**Who it is for**
- Parents and teachers who buy a first engineering project online for children from eight up.
- The product is a solar-powered toy car kit. The child builds it, sets it in the sun and it drives.
- Most returns in this range come from pieces that arrive broken, joints that won't go together and cars that won't run.

**What it must do**
- Run on sunlight alone: 2 V and 0.26 W in full sun, no battery.
- Hold at least 0.3 m/s on a smooth, level floor, and never exceed 1 m/s.
- Look like a sports car, with door mirrors and a rear spoiler.
- Go together by hand: no tools, glue or soldering, and no push above 50 N.

**Size and mass**
- Built: within 160 x 90 x 65 mm, and under 80 g.
- Packed: within 220 x 160 x 32 mm, to pass a letterbox.

**Rough handling**
- 50 N down on the middle of the roof, from a leaning hand.
- 50 N on the middle of the nose, pushed against a wall.
- 10 N sideways on the spoiler.
- A fall from a 0.75 m table.
- Two summers of dry outdoor play in full sun.

**Standards**
- EN 71 and ASTM F963 for toys.

**Volume and cost**
- 20,000 kits a year.
- Packed cost at our door no more than 6 euros, for a shelf price near 20 euros.
- Graphics and trim change often, so a new look should not need new tooling.

**Who makes it**
- A mid-sized toy works with moulding, printing, routing, turning, laser cutting, press work and packing. Its regular suppliers cover hardware, electrics, rubber, textiles, castings and card.

# The design

**What a quarter of a watt can move**

The hard limit is power. In full sun of 1,000 W/m², cells of about 18 % need 0.26 / 180 = 1,440 mm². Four strips of 40 x 9.2 mm give 1,472 mm², and in series they give 2 V. Potted on a board they make a panel of 47 x 46 mm, which is a whole car roof. The panel therefore sets the scale of the body: 145 mm long, 80 mm over the wheels.

At about 70 g the car weighs 0.7 N. I allow 0.05 N for tyres and dry bearings. Every gram and every rubbing face counts, so there is one motor, one gear stage and no steering.

**A body that posts flat**

A moulded shell would be stiff, but it needs a large tool for each new look and travels as a box of air. A body of flat plates needs only a new drawing. All 13 wooden pieces in one pile stand 13 x 2 = 26 mm high.

I choose 2 mm plywood, pale and bare. The wood weighs about 25 g; 3 mm sheet would add some 12 g and take the car to 82 g, over the limit.

Two upright side plates, 41 mm apart inside, carry everything. Floor, bonnet, rear deck and apron cross between them. The bumpers slide on from the ends and tie the sides together. Both sides are the same flat piece, so the child can't pick the wrong one.

**Joints without glue**

Laser cutting suits the plates: no tooling, sharp inside corners in a 2 mm slot, and a fit that can be corrected in the drawing. A router would leave its own radius in every slot corner.

Slots are 1.92 mm wide and pinch the sheet. Sheet thickness varies, so the ends of the closed slots also bulge inward and bite 0.1 mm on the tab's length. The beam cuts both of those faces, so this grip doesn't depend on the sheet. Tabs have 0.5 mm chamfers and the cross laps have flared mouths, so that small hands find the way in.

**Gearing for sun, not for speed**

The common 130-size toy motor idles at more current than this panel gives. A flat 300-size can motor, 24.4 mm across, starts at about 30 mA. On this panel it should reach 1,800 rpm free and 0.8 mN m stalled.

Driving the wheels directly gives 0.8 / 15 = 0.053 N, which barely matches the drag. A 12-tooth pinion and a 44-tooth gear give 3.67 to 1. At 85 % efficiency the push is 0.8 x 3.67 x 0.85 / 15 = 0.17 N. Free speed is 1,800 / 3.67 = 491 rpm, or 0.77 m/s on 30 mm wheels. With 0.05 N of drag that falls to about 0.54 m/s.

A larger gear runs out of room. At module 0.5 this one clears the ground by 3.6 mm; one of 60 teeth would touch it. A second stage would add friction and two more gears.

**Where the motor sits**

Beside the axle and at its height, the can would have 15 - 12.2 = 2.8 mm of air under it. I put it above the rear axle, leaning 6 degrees forward, with its weight over the driven wheels. The gear rises through a slot in the floor.

The can lies on the two edges of a rectangular opening, 3.1 mm deep in it. That fixes the centre distance with no adjustment. The car's weight lifts the axle 0.15 mm in its holes, so I set the centres at 14.15 mm and the gears run at 14.

A screwed bracket needs a tool, and a moulded clip needs a mould. A rubber band over the can, hooked under two tongues of the floor, pulls it down with an estimated 9 N, some 40 times the motor's weight. The rear deck reaches forward to 0.2 mm above the band and blocks a jump straight up. In a hard knock on the nose, only the band holds the can. It takes 40 times the can's weight, so a 0.75 m fall must stop over 750 / 40 = 19 mm, more than a plywood nose gives. The can needs a stop ahead of it, not drawn yet.

**Axles, wheels and tyres**

The axles are plain 2 mm drawn steel wire, nickel plated, turning in 2.3 mm holes in the wood. With 50 N on the middle of the roof, each rear wheel carries 17 N. It acts 12.7 mm outside the middle of the side plate: 17 x 12.7 / 0.785 = 275 MPa, about half the yield of such wire.

A plywood wheel would grip the wire over only 2 mm. At 80,000 a year a moulded polypropylene wheel pays for its tool. Three thin ribs, 5 mm long, crush on the wire: an estimated 35 N to push on. Each hub bottoms on the axle's end, which leaves 1 mm of end float with no collars or gauge. The cap also covers the wire's end.

Bare polypropylene could spin at the start, since full push takes a friction of about a third on the rear wheels, which carry some 0.5 N. Moulded TPE tyres stretch over the rim, held by keys and a flange.

The pinion is acetal, and the works presses it on the motor's shaft. It is 8 mm long against the gear's 2 mm, so end float never takes the gear off it. The gear's long hub stops against a side plate and places it in the floor slot.

**Roof and leads**

The panel slides in sideways under hooked horns on the side plates, which pinch its rounded edges. Its solder pads lie just inside the walls and keep it from sliding out. Across the 41 mm gap, 50 N bends it to 50 x 41 / 4 / 38 = 13 MPa, which the board carries.

Motor and panel come soldered to two thin leads. These run across the front of the cabin, and tape, stuck on at the works, holds the red one against the roof where it crosses the gears.

**Nose and spoiler**

The front bumper is 9.5 mm deep at its middle. Over 43 mm between the sides, 50 N gives 50 x 43 / 4 / 30 = 18 MPa, under half of the 40 MPa or so I expect of the plywood along its face grain. Across it there is about half that, and the drawing doesn't fix the grain yet: it must run along the bumper and up the struts.

The spoiler blade stands on two struts. A 10 N knock puts 5 N x 20 mm = 100 N mm into each, or 14 MPa in bending. Held only by the 2 mm deck, the strut's faces would see about the same pressure at the slot's edges and crush. So each strut runs on down to the floor, and a fork on the rear bumper clasps its foot some 10 mm below the deck. Because the strut leans back 40 degrees, the knock also twists it in the deck's slot, so I still estimate up to 4 MPa at the slot's ends.

**Building and mending**

1. Seat the motor and hook the band.
2. Push the struts up through the rear deck, then the cross plates and the roof into one side, and press on the other side.
3. Slide on the bumpers.
4. Stretch the tyres on the wheels, put the gear up into its slot, push the axles through and press on the last wheels.
5. Add blade and mirrors.

To change the band, the bumpers, near wheels, a mirror and one side must come off. I accept that to save a bracket.

**Check against the brief**

- Built size: met, 145 x 80 x 55 mm.
- Mass: met by estimate, about 70 g.
- Packet: met. The plates pile to 26 mm and the motor is 24.4 mm across, which leaves about 6 mm for card.
- Supply: no battery, met. 0.26 W at 2 V isn't shown: at a guessed 18 % the cells have 2 % to spare, and heat takes more. The panel must be measured hot, and better cells asked for if it falls short.
- Top speed: met, 0.77 m/s free.
- Running speed: to be tested. A binding axle can stall the car.
- Hand assembly: no tools, glue or soldering, met, as the works puts on the one strip of sticky tape before packing. Push force to be tested: a wheel takes an estimated 35 N. The second side takes six tabs and the roof's edge at once and may need more; if so, its slots must be eased. The pinion would miss the limit in a child's hands: its ribs are 8 mm long instead of 5 and need some 35 x 8 / 5 = 56 N, or more, as acetal is harder than the wheel's polypropylene. So it comes already pressed on the motor's shaft. Tape and pinion add a little labour to each kit.
- Roof, 50 N: wire and panel hold. The wheel's thin nave is to be tested; I estimate 15 to 21 MPa against 30.
- Nose, 50 N: met by the sum above only once the grain is fixed.
- Spoiler, 10 N: missed by estimate. The struts carry 14 MPa in bending, but up to 4 MPa at the ends of the deck's slots would bruise them, as basswood takes about 3 across the grain. Their 11 mm roots must be longer.
- Fall from a table: missed by the band's sum until the can has its stop, then to be tested.
- Two summers: missed until the band is changed, then to be tested. Natural rubber ages in the sun, and the band is the weak spot. Stretched by 70 %, it will crack outdoors, so it must become EPDM.
- EN 71 and ASTM F963: to be tested. Capped axle ends and rounded bumper ends serve them.
- Looks: met, with door mirrors and a rear spoiler.
- New look without tooling: met for all the wood.
- Cost: not costed. Laser-cut plates, one drawing for both sides, plain wire axles and the band serve it.

design.py (build123d, millimetres) builds the pieces and their assembly, and ends with product, the parts list, where each made piece names the folder of its shop programs. Its other words: bodies: what moves as one, the first standing still; joins: how the copies of a body hold; joints: a tree, each at 0 in the pose drawn; couples: gears, screws, belts and cables; rolls: how it runs on the floor; cables: drawn only; order: each copy with the way it comes from, and how far; show: about six seconds of the product at work; along: threaded on before the wire is fixed; in_place: wound, tied or threaded where it sits; yearly: how many are made in a year; spec: the ratings, loads, sizes and flows of such a product; drives: what moves each axis.

FILE: design.py
"""Plywood solar car kit: a slot-together body, a solar roof, one motor and one gear stage on the rear axle.

The nose points to -x, the axles lie along y, and the wheels stand on z = 0.
"""
from math import acos, cos, degrees, pi, radians, sin, sqrt, tan

from build123d import *


# ---- Plywood and its joints
LENGTH = 145
PLY = 2
PINCH = 0.08  # slots are this much narrower than the sheet, set on a test comb from each batch; the wood holds without glue
SLOT = PLY - PINCH
SLOT_RELIEF = 0.35  # the corners of a closed slot run on past its bulged ends
BITE = 0.1  # of those ends on the tab's length; the beam cuts both, so this grip holds on a thin sheet too
TAB_LEAD = 0.5  # chamfer on the corners of each tab
FLARE, FLARE_L = 0.3, 0.6  # lead-in at the mouths of the cross laps
INNER = 20.5  # half the room between the side plates
OUTER = INNER + PLY

# ---- Side plate, as (x, z)
SILL_Z = 12.5
NOSE_X, NOSE_R = -68, 5
TAIL_X, TAIL_R = 65.5, 4
WING_FOOT_X, WING_RISE = -62.5, 92  # the wing's edge leaves the bumper at that angle
WING_POINTS = [(-59.2, 33.6), (-45, 42), (-13, 52)]  # tangent arcs; one more ends at the front horn's tip
FRONT_HORN_H, REAR_HORN_H, HORN_R = 3.8, 2.9, 0.4  # both horns hook over the panel at 45 degrees, up to that height above its seat
REAR_HORN_BACK = [(37.2, 52.6), (40.2, 49.1)]
SHOULDER_ARC = [(47.6, 46.5), (50.8, 40.2)]
BOOT_THROUGH = (61.3, 34.2)
WINDOW, WINDOW_BITE_R = 12.5, 2.2
WINDOW_X, WINDOW_Z, WINDOW_PITCH = 16.1, 40.1, 14.5
LUG_R, LUG_BLEND = 6, 2  # behind each wheel the sill runs round the axle's bearing

# ---- Axles and wheels
REAR_X, WHEELBASE = 38, 80
FRONT_X = REAR_X - WHEELBASE
WIDTH = 80  # over the wheels
TYRE_R = 15
AXLE_Z = TYRE_R
AXLE_D, AXLE_LENGTH, AXLE_CHAMFER = 2, 74, 0.3  # the standard plain 2 mm toy shaft
AXLE_PLAY = 0.3  # in the plain dry bearings of the side plates
END_FLOAT = 1  # left between the hubs and the side plates when both wheels bottom on their axle
BORE, RIB_BORE, RIBS, RIB_W = 2.1, 1.9, 3, 0.25  # wheels and gears grip their shafts with thin ribs, which crush under a hand's push
GRIP = 5  # length of the ribs in a wheel and in the axle gear: some 35 N to push on, 35 N mm to slip
SLEEVE_BORE, SLEEVE_DRAFT = 2.2, 0.5  # the rest of a long hub clears the axle; degrees
LEAD_IN = 0.3  # chamfer of each bore
DRAFT = 1  # degrees
WHEEL_W, RIM_R, RIM_WALL = 11, 12.2, 1.2
FACE_T = 2.2  # depth of the spokes
FLANGE_R, FLANGE_Z, FLANGE_T = 13, 1, 1  # a ring at the back of the rim; the tyre's lip closes behind it
FLANGE_TOP = FLANGE_Z + FLANGE_T
TYRE_SEAT_R, TYRE_SEAT_TOP = 12.35, 3.5  # the tyre's straight seat; the rim is drafted from there on
KEY_R, KEY_L = 0.7, 5  # half-round keys on the rim drive the tyre
HUB_R, HUB_FILLET = 2.1, 0.6
HUB_VENT_R = 0.6  # through the middle of the cap
WHEEL_Y = WIDTH / 2 - WHEEL_W  # a wheel's back
HUB_OUT = WHEEL_Y - OUTER - END_FLOAT / 2  # the hub reaches from there toward the side plate
HUB_DEPTH = AXLE_LENGTH / 2 - WHEEL_Y
SPOKES = 5
EYE_TIP_R, EYE_TIP_X, EYE_LOBE_R, EYE_LOBE_AT = 0.95, 5.7, 1.65, (9.15, 1.3)  # heart-shaped opening between two spokes
LOOP_FOOT, LOOP_WAIST, LOOP_HEAD, LOOP_R = (3.6, 1.4), (7, 2.85), (11, 5.2), 1.2  # flank of the loop round it
NAVE_R = 4.9  # outside it the spokes are forked
OPENING_DRAFT, OPENING_LAND = 3, 0.1  # where the mould's halves shut on one another
DISH = 0.6  # the middle of the face lies below the loops
CAP_R, CAP_DIMPLE_R = 1.8, 0.8
FRONT_CLOCK, REAR_CLOCK = 123, 88
TYRE_W, SHOULDER_R = 10.4, 1
TYRE_STRETCH = 0.2  # on the radius
BEAD_R, BEAD_H = 13, 0.3
TREAD_BLOCKS, TREAD_ROWS, TREAD_GAP, TREAD_DEPTH = 60, 6, 0.6, 0.4
TREAD_RING = 0.4  # width of the grooves that run round between the rows
WALL_NOTCH_R = 13.5  # the outer row's gaps run on down the side wall to here

# ---- Drive
MODULE, PRESSURE_ANGLE, DEDENDUM, ROOT_FILLET = 0.5, 20, 1.5, 0.15
PINION_TEETH, GEAR_TEETH, SHIFT = 12, 44, 0.25
PINION_THINNING, GEAR_THINNING = 0.05, 0.15  # together the backlash
RATIO = GEAR_TEETH / PINION_TEETH
CENTRES = MODULE * (PINION_TEETH + GEAR_TEETH) / 2 + AXLE_PLAY / 2  # the car's weight lifts the axle in its bearings and closes the mesh to 14
PINION_L = 8  # long, so the mesh survives the axle's end float
GEAR_W, GEAR_HUB_D, GEAR_HUB_FILLET = 2, 4.8, 0.5
MOTOR_LEAN = 6  # degrees ahead of the rear axle
MOTOR_X = REAR_X - CENTRES * sin(radians(MOTOR_LEAN))
MOTOR_Z = AXLE_Z + CENTRES * cos(radians(MOTOR_LEAN))
MOTOR_Y = 5.5  # its front face
MOTOR_R, MOTOR_L, MOTOR_SHAFT = 12.2, 12.8, 10.5  # standard RF-300 can motor with a 2 mm shaft
MOTOR_BOSS_R, MOTOR_BOSS_H, MOTOR_BACK_H, MOTOR_EDGE_R = 3.1, 1.5, 0.8, 0.6
MOTOR_STEP_R, MOTOR_STEP_H = 6, 0.2  # the ring pressed into its face
MOTOR_HOLES, MOTOR_HOLE_D, MOTOR_HOLE_R = 6, 1.4, 8  # unused fixing holes
MAGNET_R, COMMUTATOR_R = 9.3, 1.8
ARMATURE_R, ARMATURE_L, ARMATURE_Z, POLES, POLE_GAP = 9, 5, -3, 3, 1.5
MOTOR_END, MOTOR_PLAY = 2, 0.05  # end walls with their sleeve bearings
TAG_OUT, TAG_SECTION, TAG_PITCH, TAG_Z = 2, (1.5, 0.4), 3, -11.8  # the two solder tags
MOTOR_RPM, MOTOR_RATED, MOTOR_STALL, MESH_EFFICIENCY = 1800, 0.0003, 0.0008, 0.85  # torques in N m, on this panel: 0.77 m/s at most
PINION_Y = MOTOR_Y - MOTOR_SHAFT  # flush with the shaft's end
GEAR_Y = PINION_Y + PINION_L / 2
GEAR_HUB_L = GEAR_Y + GEAR_W / 2 + INNER - END_FLOAT / 2  # the hub stops on the side plate, and so sets the gear in its slot
BAND_W, BAND_T = 2.5, 1.4  # a loop of 79 mm stretched to 135: 2.2 N a strand, which holds the motor down with 40 times its weight

# ---- Floor
FLOOR_Z = 18  # underside
FLOOR_TOP = FLOOR_Z + PLY
FLOOR_FROM, FLOOR_TO, FLOOR_R = -38, 62, 2
FLOOR_TABS = [(-20, 15.5), (16.1, 15.5)]  # (x, length)
FLOOR_TABS += [(53.5, 6)]  # behind the rear wheel
SEAT_L = 2 * sqrt(MOTOR_R**2 - (MOTOR_Z - FLOOR_TOP) ** 2)  # the can lies on the two edges of its seat
SEAT_W = MOTOR_L + 0.5
SEAT_Y = MOTOR_Y + MOTOR_L / 2
GEAR_SLOT = (25, 5)
BAND_HOLE, BAND_HOLE_R = (8.5, 11), 1  # on each side of the seat
TONGUE_W, TONGUE_L, TONGUE_HEAD_R = 4, 3, 2.5  # the band hooks under a tongue, behind its round head

# ---- Bonnet and mirrors; the bonnet's ears pass through the sides and carry the mirrors
BONNET_AT, BONNET_SLOPE = (-10.9, 37.9), 10  # middle of the ears
BONNET_TIP, BONNET_CORNER = -53, -46.5
BONNET_SCOOP = 3  # hollow of the rear edge
EAR_W, EAR_TIP = 8.5, 31.5
EAR_TAPER = 0.3  # a side, so that only the root bites in the slot
HEART_L, HEART_LOBE_R, HEART_LOBE_Y, HEART_CHEEK = 8, 2.1, 1.8, 104  # the flank leaves the lobe at that angle
HEART_X, HEART_PITCH, HEART_ROW = -26, 14, 10.5
MIRROR_L, MIRROR_H, MIRROR_JAW, MIRROR_R = 10.8, 7.7, 6, 0.8
MIRROR_SPLAY, MIRROR_INSET = 30, 0.3

# ---- Bumpers and apron; a bumper's x runs outward from its inner edge
FRONT_BUMPER_Z, FRONT_BUMPER_DEPTH, FRONT_BUMPER_BOW = 24.2, 16, 5
REAR_BUMPER_Z = 21
REAR_BUMPER_DEPTH, REAR_BUMPER_BOW = 12, 1.5
BUMPER_TIP, BUMPER_END_R = 28.5, 5  # half the length, radius of the ends
BUMPER_LAP = 2.5  # depth of the slots that tie the side plates together
BUMPER_RECESS = (6.5, 25)
FRONT_BUMPER_X = -LENGTH / 2 + FRONT_BUMPER_DEPTH
REAR_BUMPER_X = LENGTH / 2 - REAR_BUMPER_DEPTH
APRON_X, APRON_TAB_Z = -63.7, 19.5  # its tabs reach from there up to the bumper
GRILLE, GRILLE_Y, GRILLE_Z = (13, 2), 7.5, 15.5  # two slots in the apron

# ---- Rear deck and spoiler, square to one another
DECK_AT, DECK_SLOPE = (53.2, 34.4), -40  # middle of the tabs
DECK_TAB, DECK_TAB_PROUD = 9.5, 0.5
DECK_FROM, DECK_TO = -16, 10  # its front lies 0.2 over the band, and keeps the motor from jumping out of its seat
STRUT_X, STRUT_Y, STRUT_W, STRUT_H = 1, 9.8, 10, 21.5
STRUT_ROOT_W, STRUT_ROOT_H = 11, 3.5  # the strut comes up through the deck, and only its wider root bites in the slot
FOOT_FROM, FOOT_TO, FOOT_KNEE_Z = 51.5, 59.5, 32  # under the deck it goes on down and stands on the floor
FORK_W = 30  # the rear bumper reaches forward and straddles both feet, which brace the spoiler against a knock from the side
STRUT_JAW = 4
BLADE_BELOW, BLADE_CORNER, BLADE_CROWN = 7.3, 8.5, 12.1  # from its lower edge: the struts' tops, its corners, its middle
BLADE_FOOT, BLADE_HEAD, BLADE_R = 17, 19, 1  # half widths, corner radius

# ---- Solar panel
ROOF_AT, ROOF_SLOPE = (12, 48.6), 2  # middle of its seat
PANEL_L, PANEL_W, PANEL_T, PANEL_EDGE_R = 47, 46, 2.5, 1.2  # the panel's maker pots it to this size
PANEL_PLAY = 0.4  # lengthwise in its recess
HORN_KNEE = PANEL_T - PANEL_EDGE_R + (PANEL_EDGE_R - PINCH / 2) * sqrt(2) - PANEL_EDGE_R - PANEL_PLAY / 2  # so the horns pinch its round edges
CELLS, CELL_L, CELL_W, CELL_PITCH, CELL_T, CELL_X = 4, 40, 9.2, 10.2, 0.3, -0.9
FINGERS, FINGER_W, FINGER_H = 6, 0.25, 0.05
RIBBON_W = 0.9
PAD_X, PAD_D, PAD_H = 18, 3, 1  # soldered pads on the underside
PAD_Y = INNER - PAD_D / 2 - 0.5  # just inside the side plates, so the panel cannot slide out sideways
TAPE_L, TAPE_W, TAPE_T, TAPE_TUNNEL = 26, 8, 0.2, 1.2  # holds the red lead up against the roof where it crosses the gears

# ---- Leads: (point, heading) along each, down the near wall and across the front of the cabin, clear of the gears
LEAD_D = 1
RED_LEAD = [((29.5, -16.5, 44), (-0.2, -0.2, -1)), ((24, -17, 39.3), (-1, 0, 0)), ((10, -16, 43), (-1, 0.3, 0.25)),
            ((-1, -2, 43), (-0.4, 1, -0.15)), ((-2, 11, 38.5), (0.4, 1, -0.5)), ((12, 18, 31), (1, 0.1, -0.2))]
BLACK_LEAD = [((35, -18.5, 42), (0, 0, -1)), ((29.5, -18, 36.7), (-1, 0, 0)), ((18, -17.5, 37.8), (-1, 0.05, 0.25)),
              ((4, -13, 41), (-1, 0.7, 0.2)), ((-5, 2, 43), (-0.2, 1, -0.1)), ((-3, 13, 36), (0.5, 0.7, -0.7)), ((11, 18, 28), (1, 0.1, -0.1))]


def sloped(at, slope):
    """The frame of a cross plate: its middle at (x, z), rising toward the tail by slope."""
    return Location((at[0], 0, at[1]), (0, -slope, 0))


def roof_point(along, above):
    """(x, z) of a point in the panel's section."""
    point = (sloped(ROOF_AT, ROOF_SLOPE) * Pos(along, 0, above)).position
    return point.X, point.Z


def horn(end, height):
    """From the panel's seat up to the tip of the horn at that end."""
    seat = (PANEL_L + PANEL_PLAY) / 2
    return [roof_point(end * seat, 0), roof_point(end * seat, HORN_KNEE), roof_point(end * (seat - height + HORN_KNEE), height)]


def strut_point(x, z):
    """A point of the car's side view, in a strut's outline."""
    point = Vector(x - DECK_AT[0], z - DECK_AT[1]).rotate(Axis.Z, -DECK_SLOPE)
    return point.X - STRUT_X, point.Y - PLY / 2


def tabs(length, reach):
    """A pair of tabs that reach so far to each side along y, with a lead-in on their corners."""
    with BuildSketch() as pair:
        Rectangle(length, 2 * reach)
        chamfer(pair.vertices(), TAB_LEAD)
    return pair.sketch


def open_slot(depth):
    """A slot that runs in along +x from its flared mouth."""
    wall = [(0, SLOT / 2 + FLARE), (FLARE_L, SLOT / 2), (depth, SLOT / 2)]
    with BuildSketch() as slot:
        Polygon(*[(x, -y) for x, y in wall], *reversed(wall), align=None)
    return slot.sketch


def tab_slot(length):
    """A closed slot for a tab. It pinches the sheet, and its bulged ends bite on the tab's length."""
    end, corner, half = (length - BITE) / 2, length / 2 + SLOT_RELIEF, SLOT / 2
    with BuildSketch() as slot:
        with BuildLine():
            for s in (1, -1):
                Line((-s * corner, -s * half), (s * corner, -s * half))
                ThreePointArc((s * corner, -s * half), (s * end, 0), (s * corner, s * half))
        make_face()
    return slot.sketch


def window():
    """A square window with a round bite in each corner."""
    with BuildSketch() as opening:
        Rectangle(WINDOW, WINDOW)
        with GridLocations(WINDOW, WINDOW, 2, 2):
            Circle(WINDOW_BITE_R, mode=Mode.SUBTRACT)
    return opening.sketch


def heart():
    """A heart that points to -x."""
    tip, lobe_x = -HEART_L / 2, HEART_L / 2 - HEART_LOBE_R
    cleft = (lobe_x + sqrt(HEART_LOBE_R**2 - HEART_LOBE_Y**2), 0)
    cheek = Vector(lobe_x, HEART_LOBE_Y) + Vector(HEART_LOBE_R, 0).rotate(Axis.Z, HEART_CHEEK)
    with BuildSketch() as opening:
        with BuildLine():
            lobe = ThreePointArc(cleft, (lobe_x, HEART_LOBE_Y + HEART_LOBE_R), cheek)
            TangentArc(cheek, (tip, 0), tangent=lobe % 1)
            mirror(about=Plane.XZ)
        make_face()
    return opening.sketch


def make_side_plate():
    front_notch, rear_notch = FRONT_BUMPER_X - BUMPER_LAP, REAR_BUMPER_X + BUMPER_LAP
    front_low, rear_low = FRONT_BUMPER_Z + PINCH / 2, REAR_BUMPER_Z + PINCH / 2
    front_top, rear_top = front_low + SLOT, rear_low + SLOT
    front_horn, rear_horn = horn(-1, FRONT_HORN_H), horn(1, REAR_HORN_H)
    with BuildPart() as plate:
        with BuildSketch() as outline:
            with BuildLine():
                at, tail = (WING_FOOT_X, front_top + FLARE), (TAIL_X, rear_top + FLARE)
                Polyline(tail, (TAIL_X - FLARE_L, rear_top), (rear_notch, rear_top), (rear_notch, rear_low), (TAIL_X - FLARE_L, rear_low),
                         (TAIL_X, rear_low - FLARE), (TAIL_X, SILL_Z), (NOSE_X, SILL_Z), (NOSE_X, front_low),
                         (front_notch, front_low), (front_notch, front_top), (WING_FOOT_X + FLARE_L, front_top), at)
                heading = Vector(1, 0).rotate(Axis.Z, WING_RISE)
                for to in (*WING_POINTS, front_horn[-1]):
                    at, heading = to, TangentArc(at, to, tangent=heading) % 1
                Polyline(*reversed(front_horn), *rear_horn)
                ThreePointArc(rear_horn[-1], *REAR_HORN_BACK)
                ThreePointArc(REAR_HORN_BACK[-1], *SHOULDER_ARC)
                ThreePointArc(SHOULDER_ARC[-1], BOOT_THROUGH, tail)
            make_face()
            fillet(outline.vertices().group_by(Axis.Y)[0].sort_by(Axis.X)[0], NOSE_R)
            fillet(outline.vertices().group_by(Axis.Y)[0].sort_by(Axis.X)[-1], TAIL_R)
            fillet([outline.vertices().sort_by_distance(tip)[0] for tip in (front_horn[-1], rear_horn[-1])], HORN_R)
            with Locations((FRONT_X, AXLE_Z), (REAR_X, AXLE_Z)):
                Circle(LUG_R)
            fillet([v for x in (FRONT_X, REAR_X) for v in outline.vertices().sort_by_distance((x, SILL_Z))[:2]], LUG_BLEND)
            with Locations((WINDOW_X, WINDOW_Z)), GridLocations(WINDOW_PITCH, 0, 2, 1):
                add(window(), mode=Mode.SUBTRACT)
            slots = [((x, FLOOR_Z + PLY / 2), length, 0) for x, length in FLOOR_TABS]
            slots += [(BONNET_AT, EAR_W, BONNET_SLOPE), (DECK_AT, DECK_TAB, DECK_SLOPE)]
            for middle, length, slope in slots:
                with Locations(middle):
                    add(tab_slot(length), rotation=slope, mode=Mode.SUBTRACT)
            with Locations((APRON_X, APRON_TAB_Z)):  # open at the top, where the bumper shuts it
                Rectangle(SLOT, front_low + SLOT / 2 - APRON_TAB_Z, align=(Align.CENTER, Align.MIN), mode=Mode.SUBTRACT)
            with Locations((FRONT_X, AXLE_Z), (REAR_X, AXLE_Z)):
                Circle((AXLE_D + AXLE_PLAY) / 2, mode=Mode.SUBTRACT)
        extrude(amount=PLY)
    return plate.part


def band_opening():
    """An opening beside the motor seat, with a tongue that points away from the motor along +x."""
    with BuildSketch() as opening:
        RectangleRounded(*BAND_HOLE, BAND_HOLE_R, align=(Align.MIN, Align.CENTER))
        Rectangle(2 * TONGUE_L, TONGUE_W, mode=Mode.SUBTRACT)
        with Locations((TONGUE_L, 0)):
            Circle(TONGUE_HEAD_R, mode=Mode.SUBTRACT)
    return opening.sketch


def make_floor():
    with BuildPart() as floor:
        with BuildSketch():
            with Locations(((FLOOR_FROM + FLOOR_TO) / 2, 0)):
                RectangleRounded(FLOOR_TO - FLOOR_FROM, 2 * INNER, FLOOR_R)
            for x, length in FLOOR_TABS:
                with Locations((x, 0)):
                    add(tabs(length, OUTER))
            with Locations((REAR_X, GEAR_Y)):
                Rectangle(*GEAR_SLOT, mode=Mode.SUBTRACT)
            with Locations((MOTOR_X, SEAT_Y)):
                Rectangle(SEAT_L, SEAT_W, mode=Mode.SUBTRACT)
                with PolarLocations(MOTOR_R, 2):
                    add(band_opening(), mode=Mode.SUBTRACT)
        extrude(amount=PLY)
    return floor.part


def make_bonnet():
    rear, tip = EAR_W / 2, EAR_W / 2 - EAR_TAPER
    with BuildPart() as bonnet:
        with BuildSketch():
            with BuildLine():
                ThreePointArc((BONNET_CORNER, -INNER), (BONNET_TIP, 0), (BONNET_CORNER, INNER))
                ThreePointArc((rear, -INNER), (rear - BONNET_SCOOP, 0), (rear, INNER))
                for s in (1, -1):
                    Polyline((BONNET_CORNER, s * INNER), (-rear, s * INNER), (-rear, s * OUTER), (-tip, s * EAR_TIP),
                             (tip, s * EAR_TIP), (rear, s * OUTER), (rear, s * INNER))
            make_face()
            with Locations((HEART_X, 0)):
                with GridLocations(HEART_PITCH, 2 * HEART_ROW, 3, 2):
                    add(heart(), mode=Mode.SUBTRACT)
                with GridLocations(HEART_PITCH, 0, 3, 1):
                    add(heart(), rotation=180, mode=Mode.SUBTRACT)
        extrude(amount=PLY)
    return bonnet.part


def make_mirror():
    """The origin lies at the bottom of the jaw that grips the bonnet's ear."""
    with BuildPart() as plate:
        with BuildSketch() as outline:
            with Locations((-MIRROR_JAW, 0)):
                Rectangle(MIRROR_L, MIRROR_H, align=(Align.MIN, Align.CENTER))
            fillet(outline.vertices().group_by(Axis.X)[-1], MIRROR_R)
            Rectangle(MIRROR_JAW, SLOT, align=(Align.MAX, Align.CENTER), mode=Mode.SUBTRACT)
        extrude(amount=PLY)
    return plate.part


def bumper_outline(depth, bow):
    """A bowed strip with round ends, and two slots that tie the side plates together."""
    with BuildSketch() as outline:
        with BuildLine():
            Polyline((depth - bow, BUMPER_TIP), (0, BUMPER_TIP), (0, -BUMPER_TIP), (depth - bow, -BUMPER_TIP))
            ThreePointArc((depth - bow, -BUMPER_TIP), (depth, 0), (depth - bow, BUMPER_TIP))
        make_face()
        fillet(outline.vertices(), BUMPER_END_R)
        with GridLocations(0, INNER + OUTER, 1, 2):
            add(open_slot(BUMPER_LAP), mode=Mode.SUBTRACT)
    return outline.sketch


def make_front_bumper():
    with BuildPart() as bumper:
        with BuildSketch():
            add(bumper_outline(FRONT_BUMPER_DEPTH, FRONT_BUMPER_BOW))
            Rectangle(*BUMPER_RECESS, align=(Align.MIN, Align.CENTER), mode=Mode.SUBTRACT)
        extrude(amount=PLY)
    return bumper.part


def make_rear_bumper():
    with BuildPart() as bumper:
        with BuildSketch():
            add(bumper_outline(REAR_BUMPER_DEPTH, REAR_BUMPER_BOW))
            with Locations((FOOT_FROM - REAR_BUMPER_X, 0)):
                RectangleRounded(REAR_BUMPER_X - FOOT_FROM + FLOOR_R, FORK_W, FLOOR_R, align=(Align.MIN, Align.CENTER))
                with GridLocations(0, 2 * STRUT_Y, 1, 2):
                    add(open_slot(FOOT_TO - FOOT_FROM), mode=Mode.SUBTRACT)
        extrude(amount=PLY)
    return bumper.part


def make_apron():
    """The upright plate under the front bumper, drawn as (y, z)."""
    with BuildPart() as apron:
        with BuildSketch():
            with Locations((0, SILL_Z)):
                Rectangle(2 * INNER, FRONT_BUMPER_Z - SILL_Z, align=(Align.CENTER, Align.MIN))
            with Locations((0, (APRON_TAB_Z + FRONT_BUMPER_Z) / 2)):
                add(tabs(FRONT_BUMPER_Z - APRON_TAB_Z, OUTER), rotation=90)
            with Locations((-GRILLE_Y, GRILLE_Z), (GRILLE_Y, GRILLE_Z)):
                Rectangle(*GRILLE, mode=Mode.SUBTRACT)
        extrude(amount=PLY)
    return apron.part


def make_rear_deck():
    with BuildPart() as deck:
        with BuildSketch():
            add(tabs(DECK_TAB, OUTER + DECK_TAB_PROUD))
            with Locations((DECK_FROM, 0)):
                Rectangle(DECK_TO - DECK_FROM, 2 * INNER, align=(Align.MIN, Align.CENTER))
            with Locations((STRUT_X, 0)), GridLocations(0, 2 * STRUT_Y, 1, 2):
                add(tab_slot(STRUT_ROOT_W), mode=Mode.SUBTRACT)
        extrude(amount=PLY)
    return deck.part


def make_spoiler_strut():
    """The origin lies where the strut leaves the deck. Its foot is shut in between the deck and the floor."""
    edge = [(STRUT_ROOT_W / 2, -PLY), (STRUT_ROOT_W / 2, STRUT_ROOT_H), (STRUT_W / 2, STRUT_ROOT_H + FLARE_L), (STRUT_W / 2, STRUT_H)]
    heel = strut_point(FOOT_TO, FLOOR_TOP)
    shoulder = (heel[0] + (-PLY - heel[1]) * tan(radians(DECK_SLOPE)), -PLY)
    with BuildPart() as strut:
        with BuildSketch():
            Polygon(*edge, *[(-x, y) for x, y in reversed(edge)],
                    strut_point(FOOT_FROM, FOOT_KNEE_Z), strut_point(FOOT_FROM, FLOOR_TOP), heel, shoulder, align=None)
            with Locations((0, STRUT_H)):
                add(open_slot(STRUT_JAW), rotation=-90, mode=Mode.SUBTRACT)
        extrude(amount=PLY)
    return strut.part


def make_spoiler_blade():
    with BuildPart() as blade:
        with BuildSketch() as outline:
            with BuildLine():
                Polyline((-BLADE_HEAD, BLADE_CORNER), (-BLADE_FOOT, 0), (BLADE_FOOT, 0), (BLADE_HEAD, BLADE_CORNER))
                ThreePointArc((BLADE_HEAD, BLADE_CORNER), (0, BLADE_CROWN), (-BLADE_HEAD, BLADE_CORNER))
            make_face()
            fillet(outline.vertices().group_by(Axis.Y)[-1], BLADE_R)
            with GridLocations(2 * STRUT_Y, 0, 2, 1):
                add(open_slot(BLADE_BELOW - STRUT_JAW), rotation=90, mode=Mode.SUBTRACT)
        extrude(amount=PLY)
    return blade.part


def wheel_eye():
    """The heart between two spokes, pointing to the hub along -x."""
    tip, lobe = Vector(EYE_TIP_X, 0), Vector(EYE_LOBE_AT)
    run = lobe - tip
    normal = run.normalized().rotate(Axis.Z, degrees(acos((EYE_TIP_R - EYE_LOBE_R) / run.length)))
    foot, head = tip + normal * EYE_TIP_R, lobe + normal * EYE_LOBE_R
    with BuildSketch() as eye:
        Polygon((foot.X, -foot.Y), (head.X, -head.Y), (lobe.X, 0), (head.X, head.Y), (foot.X, foot.Y), align=None)
        with Locations(tip):
            Circle(EYE_TIP_R)
        with Locations(lobe, (lobe.X, -lobe.Y)):
            Circle(EYE_LOBE_R)
    return eye.sketch


def wheel_star():
    """What lies between the five loops of the face: the nave and the forks of the spokes."""
    with BuildSketch() as loop:
        with BuildLine():
            Line((LOOP_FOOT[0], 0), LOOP_FOOT)
            ThreePointArc(LOOP_FOOT, LOOP_WAIST, LOOP_HEAD)
            Line(LOOP_HEAD, (LOOP_HEAD[0], 0))
            mirror(about=Plane.XZ)
        make_face()
        fillet([v for v in loop.vertices().group_by(Axis.X)[0] if abs(v.Y) > LOOP_R], LOOP_R)
    with BuildSketch() as star:
        Circle(RIM_R - RIM_WALL - OPENING_LAND)
        with PolarLocations(0, SPOKES):
            add(loop.sketch, mode=Mode.SUBTRACT)
    return star.sketch


def tyre_keys():
    """A tapered key behind each spoke, standing on the rim's flange."""
    with BuildPart() as keys:
        with BuildSketch(Plane.XY.offset(FLANGE_TOP)), PolarLocations(TYRE_SEAT_R - 0.1, SPOKES, start_angle=180 / SPOKES):
            Circle(KEY_R)
        extrude(amount=KEY_L, taper=DRAFT)
    return keys.part


def ribbed_bore(length, mouth=RIB_BORE + 2 * LEAD_IN):
    """A bore with crush ribs for the 2 mm shaft, and a lead-in at z = 0."""
    with BuildPart() as bore:
        with BuildSketch():
            Circle(BORE / 2)
            with PolarLocations(BORE / 2, RIBS):
                Rectangle(RIB_W, RIB_W, mode=Mode.SUBTRACT)
        extrude(amount=length)
        with BuildSketch(Plane.XZ):
            Polygon((0, 0), (mouth / 2, 0), (RIB_BORE / 2, LEAD_IN), (RIB_BORE / 2, length), (0, length), align=None)
        revolve(axis=Axis.Z)
    return bore.part


def make_wheel():
    """A cup that is open toward the body at z = 0. Its long hub bottoms on the axle's chamfered end."""
    slope, hub_slope, under = tan(radians(DRAFT)), tan(radians(SLEEVE_DRAFT)), WHEEL_W - FACE_T
    inside, tip = RIM_R - RIM_WALL, AXLE_D / 2 - AXLE_CHAMFER
    seat = HUB_DEPTH - (RIB_BORE / 2 - tip)
    ribs_from = seat - GRIP
    mouth = SLEEVE_BORE / 2 + hub_slope * (ribs_from + HUB_OUT)
    with BuildPart() as wheel:
        with BuildSketch(Plane.XZ) as section:
            Polygon((HUB_VENT_R - slope * (WHEEL_W - HUB_DEPTH), WHEEL_W), (HUB_VENT_R, HUB_DEPTH), (tip, HUB_DEPTH), (RIB_BORE / 2, seat),
                    (HUB_VENT_R, seat), (HUB_VENT_R, ribs_from), (SLEEVE_BORE / 2, ribs_from), (mouth, LEAD_IN - HUB_OUT), (mouth + LEAD_IN, -HUB_OUT),
                    (HUB_R, -HUB_OUT), (HUB_R + hub_slope * (under + HUB_OUT), under),
                    (inside, under), (inside + slope * (under - FLANGE_Z), FLANGE_Z), (FLANGE_R, FLANGE_Z), (FLANGE_R - slope * FLANGE_T, FLANGE_TOP),
                    (TYRE_SEAT_R, FLANGE_TOP), (TYRE_SEAT_R, TYRE_SEAT_TOP), (RIM_R, WHEEL_W), align=None)
            fillet(section.vertices().sort_by_distance((HUB_R, under))[0], HUB_FILLET)
        revolve(axis=Axis.Z)
        with Locations((0, 0, ribs_from)):
            add(ribbed_bore(GRIP, SLEEVE_BORE), mode=Mode.SUBTRACT)
        add(tyre_keys())
        face = Plane((0, 0, WHEEL_W), x_dir=(1, 0, 0), z_dir=(0, 0, -1))
        with BuildSketch(face):
            add(wheel_star())
            Circle(CAP_R, mode=Mode.SUBTRACT)
            Circle(CAP_DIMPLE_R)
        extrude(amount=DISH, mode=Mode.SUBTRACT)
        with BuildSketch(face.offset(DISH)):
            add(wheel_star())
            Circle(NAVE_R, mode=Mode.SUBTRACT)
        extrude(amount=FACE_T - DISH, taper=OPENING_DRAFT, mode=Mode.SUBTRACT)
        with BuildSketch(face), PolarLocations(0, SPOKES):
            add(wheel_eye())
        extrude(amount=FACE_T, taper=OPENING_DRAFT, mode=Mode.SUBTRACT)
    return wheel.part


def make_tyre():
    """A soft ring with staggered rows of tread blocks, stretched over the rim until its groove takes the flange."""
    row, top, seat = TYRE_W / TREAD_ROWS, TYRE_W + BEAD_H, TYRE_SEAT_R - TYRE_STRETCH
    stagger = (90 / TREAD_BLOCKS, 270 / TREAD_BLOCKS)
    with BuildPart() as tyre:
        with BuildSketch(Plane.XZ) as section:
            Polygon((seat, FLANGE_TOP), (FLANGE_R, FLANGE_TOP), (FLANGE_R, FLANGE_Z), (TYRE_SEAT_R, FLANGE_Z / 2), (TYRE_SEAT_R + LEAD_IN, 0), (TYRE_R, 0),
                    (TYRE_R, TYRE_W), (BEAD_R + BEAD_H, TYRE_W), (BEAD_R, top), (RIM_R - TYRE_STRETCH, top), (seat, TYRE_SEAT_TOP), align=None)
            fillet(section.vertices().group_by(Axis.X)[-1], SHOULDER_R)
            with Locations((TYRE_R, TYRE_W / 2)), GridLocations(0, row, 1, TREAD_ROWS - 1):
                Rectangle(2 * TREAD_DEPTH, TREAD_RING, mode=Mode.SUBTRACT)
        revolve(axis=Axis.Z)
        add(tyre_keys(), mode=Mode.SUBTRACT)
        for k in range(TREAD_ROWS):
            with Locations((0, 0, (k + 0.5) * row)), PolarLocations(TYRE_R, TREAD_BLOCKS, start_angle=stagger[k % 2]):
                Box(2 * TREAD_DEPTH, TREAD_GAP, row, mode=Mode.SUBTRACT)
        with Locations((0, 0, TYRE_W)), PolarLocations(TYRE_R, TREAD_BLOCKS, start_angle=stagger[(TREAD_ROWS - 1) % 2]):
            Box(2 * (TYRE_R - WALL_NOTCH_R), TREAD_GAP, 2 * TREAD_DEPTH, mode=Mode.SUBTRACT)
    return tyre.part


def make_axle():
    with BuildPart() as axle:
        Cylinder(AXLE_D / 2, AXLE_LENGTH)
        chamfer(axle.edges().filter_by(GeomType.CIRCLE), AXLE_CHAMFER)
    return axle.part


def gear_outline(teeth, shift, thinning):
    """Involute teeth, the first on +x."""
    alpha, pitch_r = radians(PRESSURE_ANGLE), MODULE * teeth / 2
    base_r, tip_r, root_r = pitch_r * cos(alpha), pitch_r + MODULE * (1 + shift), pitch_r - MODULE * (DEDENDUM - shift)
    thickness = MODULE * (pi / 2 + 2 * shift * tan(alpha)) - thinning
    start_r = max(base_r, root_r)

    def flank(r, side, tooth):
        roll = acos(min(base_r / r, 1))
        angle = 2 * pi * tooth / teeth + side * (thickness / (2 * pitch_r) + tan(alpha) - alpha - tan(roll) + roll)
        return r * cos(angle), r * sin(angle)

    with BuildSketch() as outline:
        with BuildLine():
            for k in range(teeth):
                for side in (-1, 1):
                    ThreePointArc(*[flank(r, side, k) for r in (start_r, (start_r + tip_r) / 2, tip_r)])
                    if root_r < start_r:
                        Line(flank(root_r, side, k), flank(start_r, side, k))
                Line(flank(tip_r, -1, k), flank(tip_r, 1, k))
                Line(flank(root_r, 1, k), flank(root_r, -1, k + 1))
        make_face()
        fillet([v for v in outline.vertices() if Vector(v).length < root_r + 0.01], ROOT_FILLET)
    return outline.sketch


def make_pinion():
    with BuildPart() as pinion:
        extrude(gear_outline(PINION_TEETH, SHIFT, PINION_THINNING), amount=PINION_L, dir=(0, 0, 1))
        add(ribbed_bore(PINION_L), mode=Mode.SUBTRACT)
    return pinion.part


def make_axle_gear():
    with BuildPart() as gear:
        extrude(gear_outline(GEAR_TEETH, -SHIFT, GEAR_THINNING), amount=GEAR_W, dir=(0, 0, 1))
        with BuildSketch(Plane.XY.offset(GEAR_W)):
            Circle(GEAR_HUB_D / 2)
        extrude(amount=GEAR_HUB_L - GEAR_W, taper=SLEEVE_DRAFT)
        fillet(gear.edges(Select.LAST).filter_by(GeomType.CIRCLE).filter_by(lambda e: e.is_closed).sort_by(Axis.Z)[0], GEAR_HUB_FILLET)
        add(ribbed_bore(GRIP), mode=Mode.SUBTRACT)
        with BuildSketch(Plane.XY.offset(GRIP)):
            Circle(SLEEVE_BORE / 2)
        extrude(amount=GEAR_HUB_L - GRIP, taper=-SLEEVE_DRAFT, mode=Mode.SUBTRACT)
    return gear.part


def make_motor():
    """Can, ring magnet, sleeve bearings and solder tags. The front face lies on z = 0."""
    with BuildPart() as motor:
        Cylinder(MOTOR_R, MOTOR_L, align=(Align.CENTER, Align.CENTER, Align.MAX))
        fillet(motor.edges().sort_by(Axis.Z)[-1], MOTOR_EDGE_R)
        Cylinder(MOTOR_STEP_R, 2 * MOTOR_STEP_H)
        Cylinder(MOTOR_BOSS_R, MOTOR_BOSS_H, align=(Align.CENTER, Align.CENTER, Align.MIN))
        with Locations((0, 0, -MOTOR_L)):
            Cylinder(MOTOR_BOSS_R, 2 * MOTOR_BACK_H)
        with Locations((-MOTOR_R, 0, TAG_Z)), GridLocations(0, TAG_PITCH, 1, 2):
            Box(2 * TAG_OUT, *TAG_SECTION)
        with Locations((0, 0, -MOTOR_L / 2)):
            Cylinder(MAGNET_R, MOTOR_L - 2 * MOTOR_END, mode=Mode.SUBTRACT)
        with Locations((0, 0, -MOTOR_L)):
            Cylinder((AXLE_D + MOTOR_PLAY) / 2, MOTOR_L + MOTOR_BOSS_H, align=(Align.CENTER, Align.CENTER, Align.MIN), mode=Mode.SUBTRACT)
        with PolarLocations(MOTOR_HOLE_R, MOTOR_HOLES):
            Cylinder(MOTOR_HOLE_D / 2, MOTOR_END, mode=Mode.SUBTRACT)
    return motor.part


def make_motor_rotor():
    """Shaft, commutator and three-pole armature."""
    with BuildPart() as rotor:
        with BuildSketch(Plane.XY.offset(-MOTOR_L + 2 * MOTOR_PLAY)):
            Circle(AXLE_D / 2)
        extrude(amount=MOTOR_L + MOTOR_SHAFT - 2 * MOTOR_PLAY)
        with Locations((0, 0, -MOTOR_L / 2)):
            Cylinder(COMMUTATOR_R, MOTOR_L - 2 * MOTOR_END - 4 * MOTOR_PLAY)
        with BuildSketch(Plane.XY.offset(ARMATURE_Z)):
            Circle(ARMATURE_R)
            with PolarLocations(ARMATURE_R, POLES):
                Rectangle(ARMATURE_R, POLE_GAP, mode=Mode.SUBTRACT)
        extrude(amount=-ARMATURE_L)
    return rotor.part


def make_band():
    """The rubber band as fitted: two strands over the can, and a bight under each tongue."""
    drop = MOTOR_Z - FLOOR_Z
    with BuildPart() as band:
        with BuildSketch():
            for r, mode in ((MOTOR_R + BAND_T, Mode.ADD), (MOTOR_R, Mode.SUBTRACT)):
                Circle(r, mode=mode)
                Rectangle(2 * r, drop + BAND_T, align=(Align.CENTER, Align.MAX), mode=mode)
            with Locations((0, -drop - BAND_T)):
                Rectangle(4 * MOTOR_R, MOTOR_R, align=(Align.CENTER, Align.MAX), mode=Mode.SUBTRACT)
        extrude(amount=TONGUE_W / 2 + BAND_W, both=True)
        with Locations((0, -drop, 0)):
            Box(4 * MOTOR_R, 4 * MOTOR_R, TONGUE_W, align=(Align.CENTER, Align.MIN, Align.CENTER), mode=Mode.SUBTRACT)
    return band.part


def make_tape():
    """A strip under the roof at z = 0, with a tunnel along y for the lead."""
    with BuildPart() as tape:
        with BuildSketch(Plane.XZ):
            Rectangle(TAPE_W, TAPE_T, align=(Align.CENTER, Align.MAX))
            for r, mode in ((TAPE_TUNNEL / 2 + TAPE_T, Mode.ADD), (TAPE_TUNNEL / 2, Mode.SUBTRACT)):
                with Locations((0, -TAPE_TUNNEL / 2)):
                    Circle(r, mode=mode)
                    Rectangle(2 * r, TAPE_TUNNEL, align=(Align.CENTER, Align.MIN), mode=mode)
            Rectangle(TAPE_W, TAPE_W, align=(Align.CENTER, Align.MIN), mode=Mode.SUBTRACT)
        extrude(amount=TAPE_L / 2, both=True)
    return tape.part


def make_solar_panel():
    """The backing board in its black resin, with two solder pads underneath."""
    with BuildPart() as panel:
        Box(PANEL_L, PANEL_W, PANEL_T, align=(Align.CENTER, Align.CENTER, Align.MIN))
        fillet(panel.edges().group_by(Axis.Z)[-1], PANEL_EDGE_R)
        with Locations((CELL_X, 0, PANEL_T)), GridLocations(0, CELL_PITCH, 1, CELLS):
            Box(CELL_L, CELL_W, 2 * CELL_T, mode=Mode.SUBTRACT)
            with Locations(((CELL_L + RIBBON_W) / 2, 0)):
                Box(RIBBON_W, CELL_W, 2 * CELL_T, mode=Mode.SUBTRACT)
        with Locations((PAD_X, -PAD_Y), (PAD_X, PAD_Y)):
            Cylinder(PAD_D / 2, 2 * PAD_H)
    return panel.part


def make_solar_cell():
    """One silicon strip with its collector fingers; its top lies on z = 0."""
    with BuildPart() as cell:
        Box(CELL_L, CELL_W, CELL_T, align=(Align.CENTER, Align.CENTER, Align.MAX))
        with GridLocations(0, CELL_W / FINGERS, 1, FINGERS):
            Box(CELL_L, FINGER_W, 2 * FINGER_H)
    return cell.part


def make_cell_ribbon():
    """The end of a cell's tinned ribbon."""
    # The ribbons go on under the resin and link the four cells in series between the pads
    with BuildPart() as ribbon:
        Box(RIBBON_W, CELL_W, CELL_T, align=(Align.CENTER, Align.CENTER, Align.MAX))
    return ribbon.part


# ---- Places
BONNET = sloped(BONNET_AT, BONNET_SLOPE)
DECK = sloped(DECK_AT, DECK_SLOPE)
PANEL = sloped(ROOF_AT, ROOF_SLOPE)
TAPE = PANEL * Pos(PAD_X, PAD_Y - PAD_D - TAPE_L / 2, 0)
CENTRED = Pos(0, 0, -PLY / 2)  # a plate about its mid-plane
TO_NEAR = Rot(90, 0, 0)  # a piece's z toward -y
MOTOR = Pos(MOTOR_X, MOTOR_Y, MOTOR_Z) * TO_NEAR
SIDES = (-1, 1)
CORNERS = [(x, clock, side) for x, clock in ((FRONT_X, FRONT_CLOCK), (REAR_X, REAR_CLOCK)) for side in SIDES]
CELL_PLACES = [PANEL * Pos(CELL_X, (k - (CELLS - 1) / 2) * CELL_PITCH, PANEL_T) for k in range(CELLS)]


def on_axle(x, side, out, clock=0):
    """On the axle at x, out from the car's middle, with z pointing outward."""
    return Pos(x, side * out, AXLE_Z) * Rot(-90 * side, 0, 0) * Rot(0, 0, clock)


def mirror_place(side):
    """Splayed across the rear corner of an ear."""
    corner = BONNET * Pos(EAR_W / 2 - EAR_TAPER, side * (EAR_TIP - MIRROR_INSET), 0) * Rot(0, 0, side * MIRROR_SPLAY)
    return corner * Rot(90 * side, 0, 0)


def way(place, x, y, z):
    """A direction of that place, in the car's frame."""
    return list((place * Pos(x, y, z)).position - place.position)


def lead(pole, bends):
    """From a pad of the panel, through the cabin, to a tag of the motor. The far pad's lead first runs through the tape."""
    if pole > 0:
        start = [((TAPE * Pos(0, y, -TAPE_TUNNEL / 2)).position, (0, -1, 0)) for y in (TAPE_L / 2 + PAD_D / 2, -TAPE_L / 2)]
    else:
        pad = (PANEL * Pos(PAD_X, -PAD_Y, -PAD_H)).position
        start = [(pad, Vector(bends[0][0]) - pad)]
    tag = (MOTOR * Pos(-MOTOR_R - TAG_OUT, pole * TAG_PITCH / 2, TAG_Z)).position
    return [["body", list(at), list(heading)] for at, heading in (*start, *bends, (tag, (1, 0, 0)))]

if __name__ == "__main__":
    side_plate, mirror_plate, strut = make_side_plate(), make_mirror(), make_spoiler_strut()
    wheel, tyre, axle = make_wheel(), make_tyre(), make_axle()
    cell, ribbon = make_solar_cell(), make_cell_ribbon()
    assembly = Compound(children=[
        *[Pos(0, side * (INNER + PLY / 2), 0) * TO_NEAR * CENTRED * side_plate for side in SIDES],  # Side plate
        Pos(0, 0, FLOOR_Z) * make_floor(),  # Floor-1
        BONNET * CENTRED * make_bonnet(),  # Bonnet-1
        *[mirror_place(side) * mirror_plate for side in SIDES],  # Mirror
        Location((FRONT_BUMPER_X, 0, FRONT_BUMPER_Z), (0, 0, 180)) * make_front_bumper(),  # Front bumper-1
        Pos(REAR_BUMPER_X, 0, REAR_BUMPER_Z) * make_rear_bumper(),  # Rear bumper-1
        Location(Plane.YZ.offset(APRON_X)) * CENTRED * make_apron(),  # Apron-1
        DECK * CENTRED * make_rear_deck(),  # Rear deck-1
        *[DECK * Pos(STRUT_X, side * STRUT_Y, PLY / 2) * TO_NEAR * CENTRED * strut for side in SIDES],  # Spoiler strut
        DECK * Pos(STRUT_X, 0, PLY / 2 + STRUT_H - BLADE_BELOW) * Location(Plane.YZ) * CENTRED * make_spoiler_blade(),  # Spoiler blade-1
        TAPE * make_tape(),  # Tape-1
        PANEL * make_solar_panel(),  # Solar panel-1
        *[place * cell for place in CELL_PLACES],  # Solar cell
        *[place * Pos((CELL_L + RIBBON_W) / 2, 0, 0) * ribbon for place in CELL_PLACES],  # Cell ribbon
        MOTOR * make_motor(),  # Motor-1
        MOTOR * make_motor_rotor(),  # Motor rotor-1
        Pos(MOTOR_X, SEAT_Y, MOTOR_Z) * TO_NEAR * make_band(),  # Rubber band-1
        Pos(MOTOR_X, PINION_Y + PINION_L, MOTOR_Z) * TO_NEAR * Rot(0, 0, MOTOR_LEAN - 90) * make_pinion(),  # Pinion-1
        Pos(REAR_X, GEAR_Y + GEAR_W / 2, AXLE_Z) * TO_NEAR * Rot(0, 0, MOTOR_LEAN + 90 + 180 / GEAR_TEETH) * make_axle_gear(),  # Axle gear-1
        *[on_axle(x, 1, 0) * axle for x in (FRONT_X, REAR_X)],  # Axle
        *[on_axle(x, side, WHEEL_Y, clock) * wheel for x, clock, side in CORNERS],  # Wheel
        *[on_axle(x, side, WHEEL_Y, clock) * tyre for x, clock, side in CORNERS],  # Tyre
    ])

WOODEN = ["Side plate", "Floor", "Bonnet", "Mirror", "Front bumper", "Rear bumper", "Apron", "Rear deck", "Spoiler strut", "Spoiler blade"]
BASSWOOD, LASER_EDGE = "#e9e3d4 plywood", "#6b4a26 plywood"  # bare faces, and edges as the beam leaves them
CROSS_PLATES = ["Floor-1", "Bonnet-1", "Rear deck-1", "Front bumper-1", "Rear bumper-1"]  # the apron is shut in by the sides and the front bumper
PANEL_UNIT = "epoxy solar panel 2 V 130 mA"
MOTOR_UNIT = "RF-300 brushed solar motor 2 V 0.2 W"
PANEL_PARTS = ["Solar panel-1", *[f"{name}-{k + 1}" for name in ("Solar cell", "Cell ribbon") for k in range(CELLS)]]

product = {
    "name": "Plywood solar car kit",
    "yearly": 20000,
    "pieces": {
        **{name: {"folder": name.lower().replace(" ", "_"), "material": "plywood", "finish": BASSWOOD, "inside": LASER_EDGE} for name in WOODEN},
        # The wheel is moulded black, and its silver is a foil on the face
        "Wheel": {"folder": "wheel", "material": "PP", "finish": "#c4c8d0 plastic", "inside": "black plastic"},
        "Tyre": {"folder": "tyre", "material": "TPE", "finish": "black rubber"},
        "Axle": {"folder": "axle", "material": "steel C45", "finish": "nickel"},
        "Pinion": {"folder": "pinion", "material": "acetal (POM)", "finish": "#f07818 plastic"},
        "Axle gear": {"folder": "axle_gear", "material": "PP", "finish": "#f07818 plastic"},
        # Motor and panel are each one unit of several materials; each part is listed under its main one
        "Motor": {"bought": MOTOR_UNIT, "material": "steel", "finish": "zinc steel", "grams": 15},
        "Motor rotor": {"bought": MOTOR_UNIT, "material": "steel", "finish": "steel", "grams": 6},
        "Rubber band": {"bought": "rubber band 25 x 2.5 x 1.4", "material": "rubber NR", "finish": "#d9c690 rubber", "grams": 0.27},
        "Tape": {"bought": "adhesive tape 26 x 10 x 0.2", "material": "PET", "finish": "black plastic", "grams": 0.06},
        "Solar panel": {"bought": PANEL_UNIT, "material": "FR4", "finish": "black plastic", "grams": 6.5},
        "Solar cell": {"bought": PANEL_UNIT, "material": "silicon", "finish": "#262b42 plastic", "grams": 0.25},
        "Cell ribbon": {"bought": PANEL_UNIT, "material": "copper", "finish": "tin", "grams": 0.02},
    },
    "bodies": {
        "body": ["Side plate-1"],
        "front axle": ["Axle-1", *[f"{name}-{k}" for name in ("Wheel", "Tyre") for k in (1, 2)]],
        "rear axle": ["Axle-2", "Axle gear-1", *[f"{name}-{k}" for name in ("Wheel", "Tyre") for k in (3, 4)]],
        "rotor": ["Motor rotor-1", "Pinion-1"],
    },
    "joins": [
        # Bumpers, blade, mirrors and panel sit in open slots, which pinch them from two sides only
        *[[plate, f"Side plate-{k}", "press"] for plate in (*CROSS_PLATES, "Solar panel-1") for k in (1, 2)],
        *[[f"Spoiler strut-{k}", plate, "press"] for plate in ("Rear deck-1", "Spoiler blade-1") for k in (1, 2)],
        *[[f"Mirror-{k}", "Bonnet-1", "press"] for k in (1, 2)],
        *[[f"Wheel-{k}", f"Axle-{(k + 1) // 2}", "press"] for k in (1, 2, 3, 4)],
        *[[f"Tyre-{k}", f"Wheel-{k}", "press"] for k in (1, 2, 3, 4)],  # stretched on, keyed, and caught behind the flange
        *[[part, "Solar panel-1", "glue"] for part in PANEL_PARTS[1:]],  # the panel comes potted in its epoxy
        ["Tape-1", "Solar panel-1", "glue"],  # the tape's own adhesive
        ["Pinion-1", "Motor rotor-1", "press"],
        ["Axle gear-1", "Axle-2", "press"],
        ["Rubber band-1", "Motor-1", "tie"],  # no knot: the band is stretched over the can and hooked under two tongues
        ["Rubber band-1", "Floor-1", "tie"],
    ],
    "joints": [
        {"name": "front axle", "type": "hinge", "on": "body", "moves": "front axle", "at": [FRONT_X, 0, AXLE_Z], "axis": [0, -1, 0]},
        {"name": "rear axle", "type": "hinge", "on": "body", "moves": "rear axle", "at": [REAR_X, 0, AXLE_Z], "axis": [0, -1, 0]},
        {"name": "rotor", "type": "hinge", "on": "body", "moves": "rotor", "at": [MOTOR_X, MOTOR_Y, MOTOR_Z], "axis": [0, -1, 0]},
    ],
    "couples": [{"follows": "rotor", "drive": "rear axle", "ratio": -RATIO, "between": ["Pinion-1", "Axle gear-1"]}],
    "drives": [{"joint": "rear axle", "by": ["Motor-1", "Motor rotor-1"], "rated": MOTOR_RATED * RATIO * MESH_EFFICIENCY,
                "peak": MOTOR_STALL * RATIO * MESH_EFFICIENCY, "speed": MOTOR_RPM * 6 / RATIO}],
    "rolls": {"along": [-1, 0, 0], "wheels": [["front axle", "Tyre-1"], ["front axle", "Tyre-2"], ["rear axle", "Tyre-3"], ["rear axle", "Tyre-4"]], "driven_by": "rear axle"},
    # One rail: the panel's 2 V, 130 mA at most. It feeds the motor directly, plus by the red lead and minus by the black one
    # (30 AWG). Motor and panel come soldered to both leads, so the builder needs no iron. There is no driver, switch or sensor: shade stops the car.
    "cables": [
        {"d": LEAD_D, "finish": "red plastic", "through": lead(1, RED_LEAD)},
        {"d": LEAD_D, "finish": "black plastic", "through": lead(-1, BLACK_LEAD)},
    ],
    "order": [
        {"put": ["Side plate-2"]},
        {"group": "motor", "steps": [
            {"put": ["Motor-1", "Motor rotor-1"]},
            {"put": ["Pinion-1"], "from": [0, -1, 0], "travel": 12}]},
        {"group": "chassis", "steps": [
            {"put": ["Floor-1"]},
            {"put": ["@motor"], "from": [0, 0, 1], "travel": 20},
            {"put": ["Rubber band-1"], "in_place": "wound"}]},  # hooked on, stretched over and hooked again
        {"put": ["@chassis"], "from": [0, -1, 0], "travel": 20},
        {"group": "tail", "steps": [
            {"put": ["Rear deck-1"]},
            {"put": ["Spoiler strut-1", "Spoiler strut-2"], "from": way(DECK, 0, 0, -1), "travel": 30}]},
        {"put": ["@tail"], "from": [0, -1, 0], "travel": 60},
        {"put": ["Bonnet-1", "Apron-1"], "from": [0, -1, 0], "travel": 60},
        {"group": "roof", "steps": [
            {"put": PANEL_PARTS},
            {"put": ["Tape-1"], "from": way(PANEL, 0, 0, -1), "travel": 10}]},
        {"put": ["@roof"], "from": [0, -1, 0], "travel": 60},  # endwise under the horns, like a cross plate
        {"put": ["Side plate-1"], "from": [0, -1, 0], "travel": 20},
        {"put": ["Front bumper-1"], "from": [-1, 0, 0], "travel": 20},
        {"put": ["Rear bumper-1"], "from": [1, 0, 0], "travel": 20},
        # The gear stands on its hub on the near side plate. Each axle, with its far wheel on, is pushed through until that wheel's hub meets the body
        {"put": ["Axle gear-1"], "from": [0, 0, -1], "travel": 25},
        *[{"group": f"wheel {k}", "steps": [{"put": [f"Wheel-{k}"]}, {"put": [f"Tyre-{k}"], "from": [0, side, 0], "travel": 15}]}
          for k, (x, clock, side) in enumerate(CORNERS, 1)],
        *[step for k in (1, 2) for step in (
            {"group": f"axle {k}", "steps": [{"put": [f"@wheel {2 * k}"]}, {"put": [f"Axle-{k}"], "from": [0, -1, 0], "travel": 20}]},
            {"put": [f"@axle {k}"], "from": [0, 1, 0], "travel": AXLE_LENGTH},
            {"put": [f"@wheel {2 * k - 1}"], "from": [0, -1, 0], "travel": 20})],
        {"put": ["Spoiler blade-1"], "from": way(DECK, 0, 0, 1), "travel": 15},
        *[{"put": [f"Mirror-{k}"], "from": way(mirror_place(side), 1, 0, 0), "travel": 12} for k, side in enumerate(SIDES, 1)],
    ],
    "show": [{"move": {"rear axle": 180}, "seconds": 1.5}, {"move": {"rear axle": 1080}, "seconds": 4.5, "steady": True}],
    "spec": {"size": [LENGTH, WIDTH, None], "grams": 70, "volts": 2, "watts": 0.26,
             "loads": [{"on": "Solar panel-1", "newtons": 50, "way": [0, 0, -1]},  # a child's hand leans on the roof
                       {"on": "Front bumper-1", "newtons": 50, "way": [1, 0, 0]},  # it is pushed against a wall
                       {"on": "Spoiler blade-1", "newtons": 10, "way": [0, 1, 0]}]},  # a finger knocks the spoiler
}
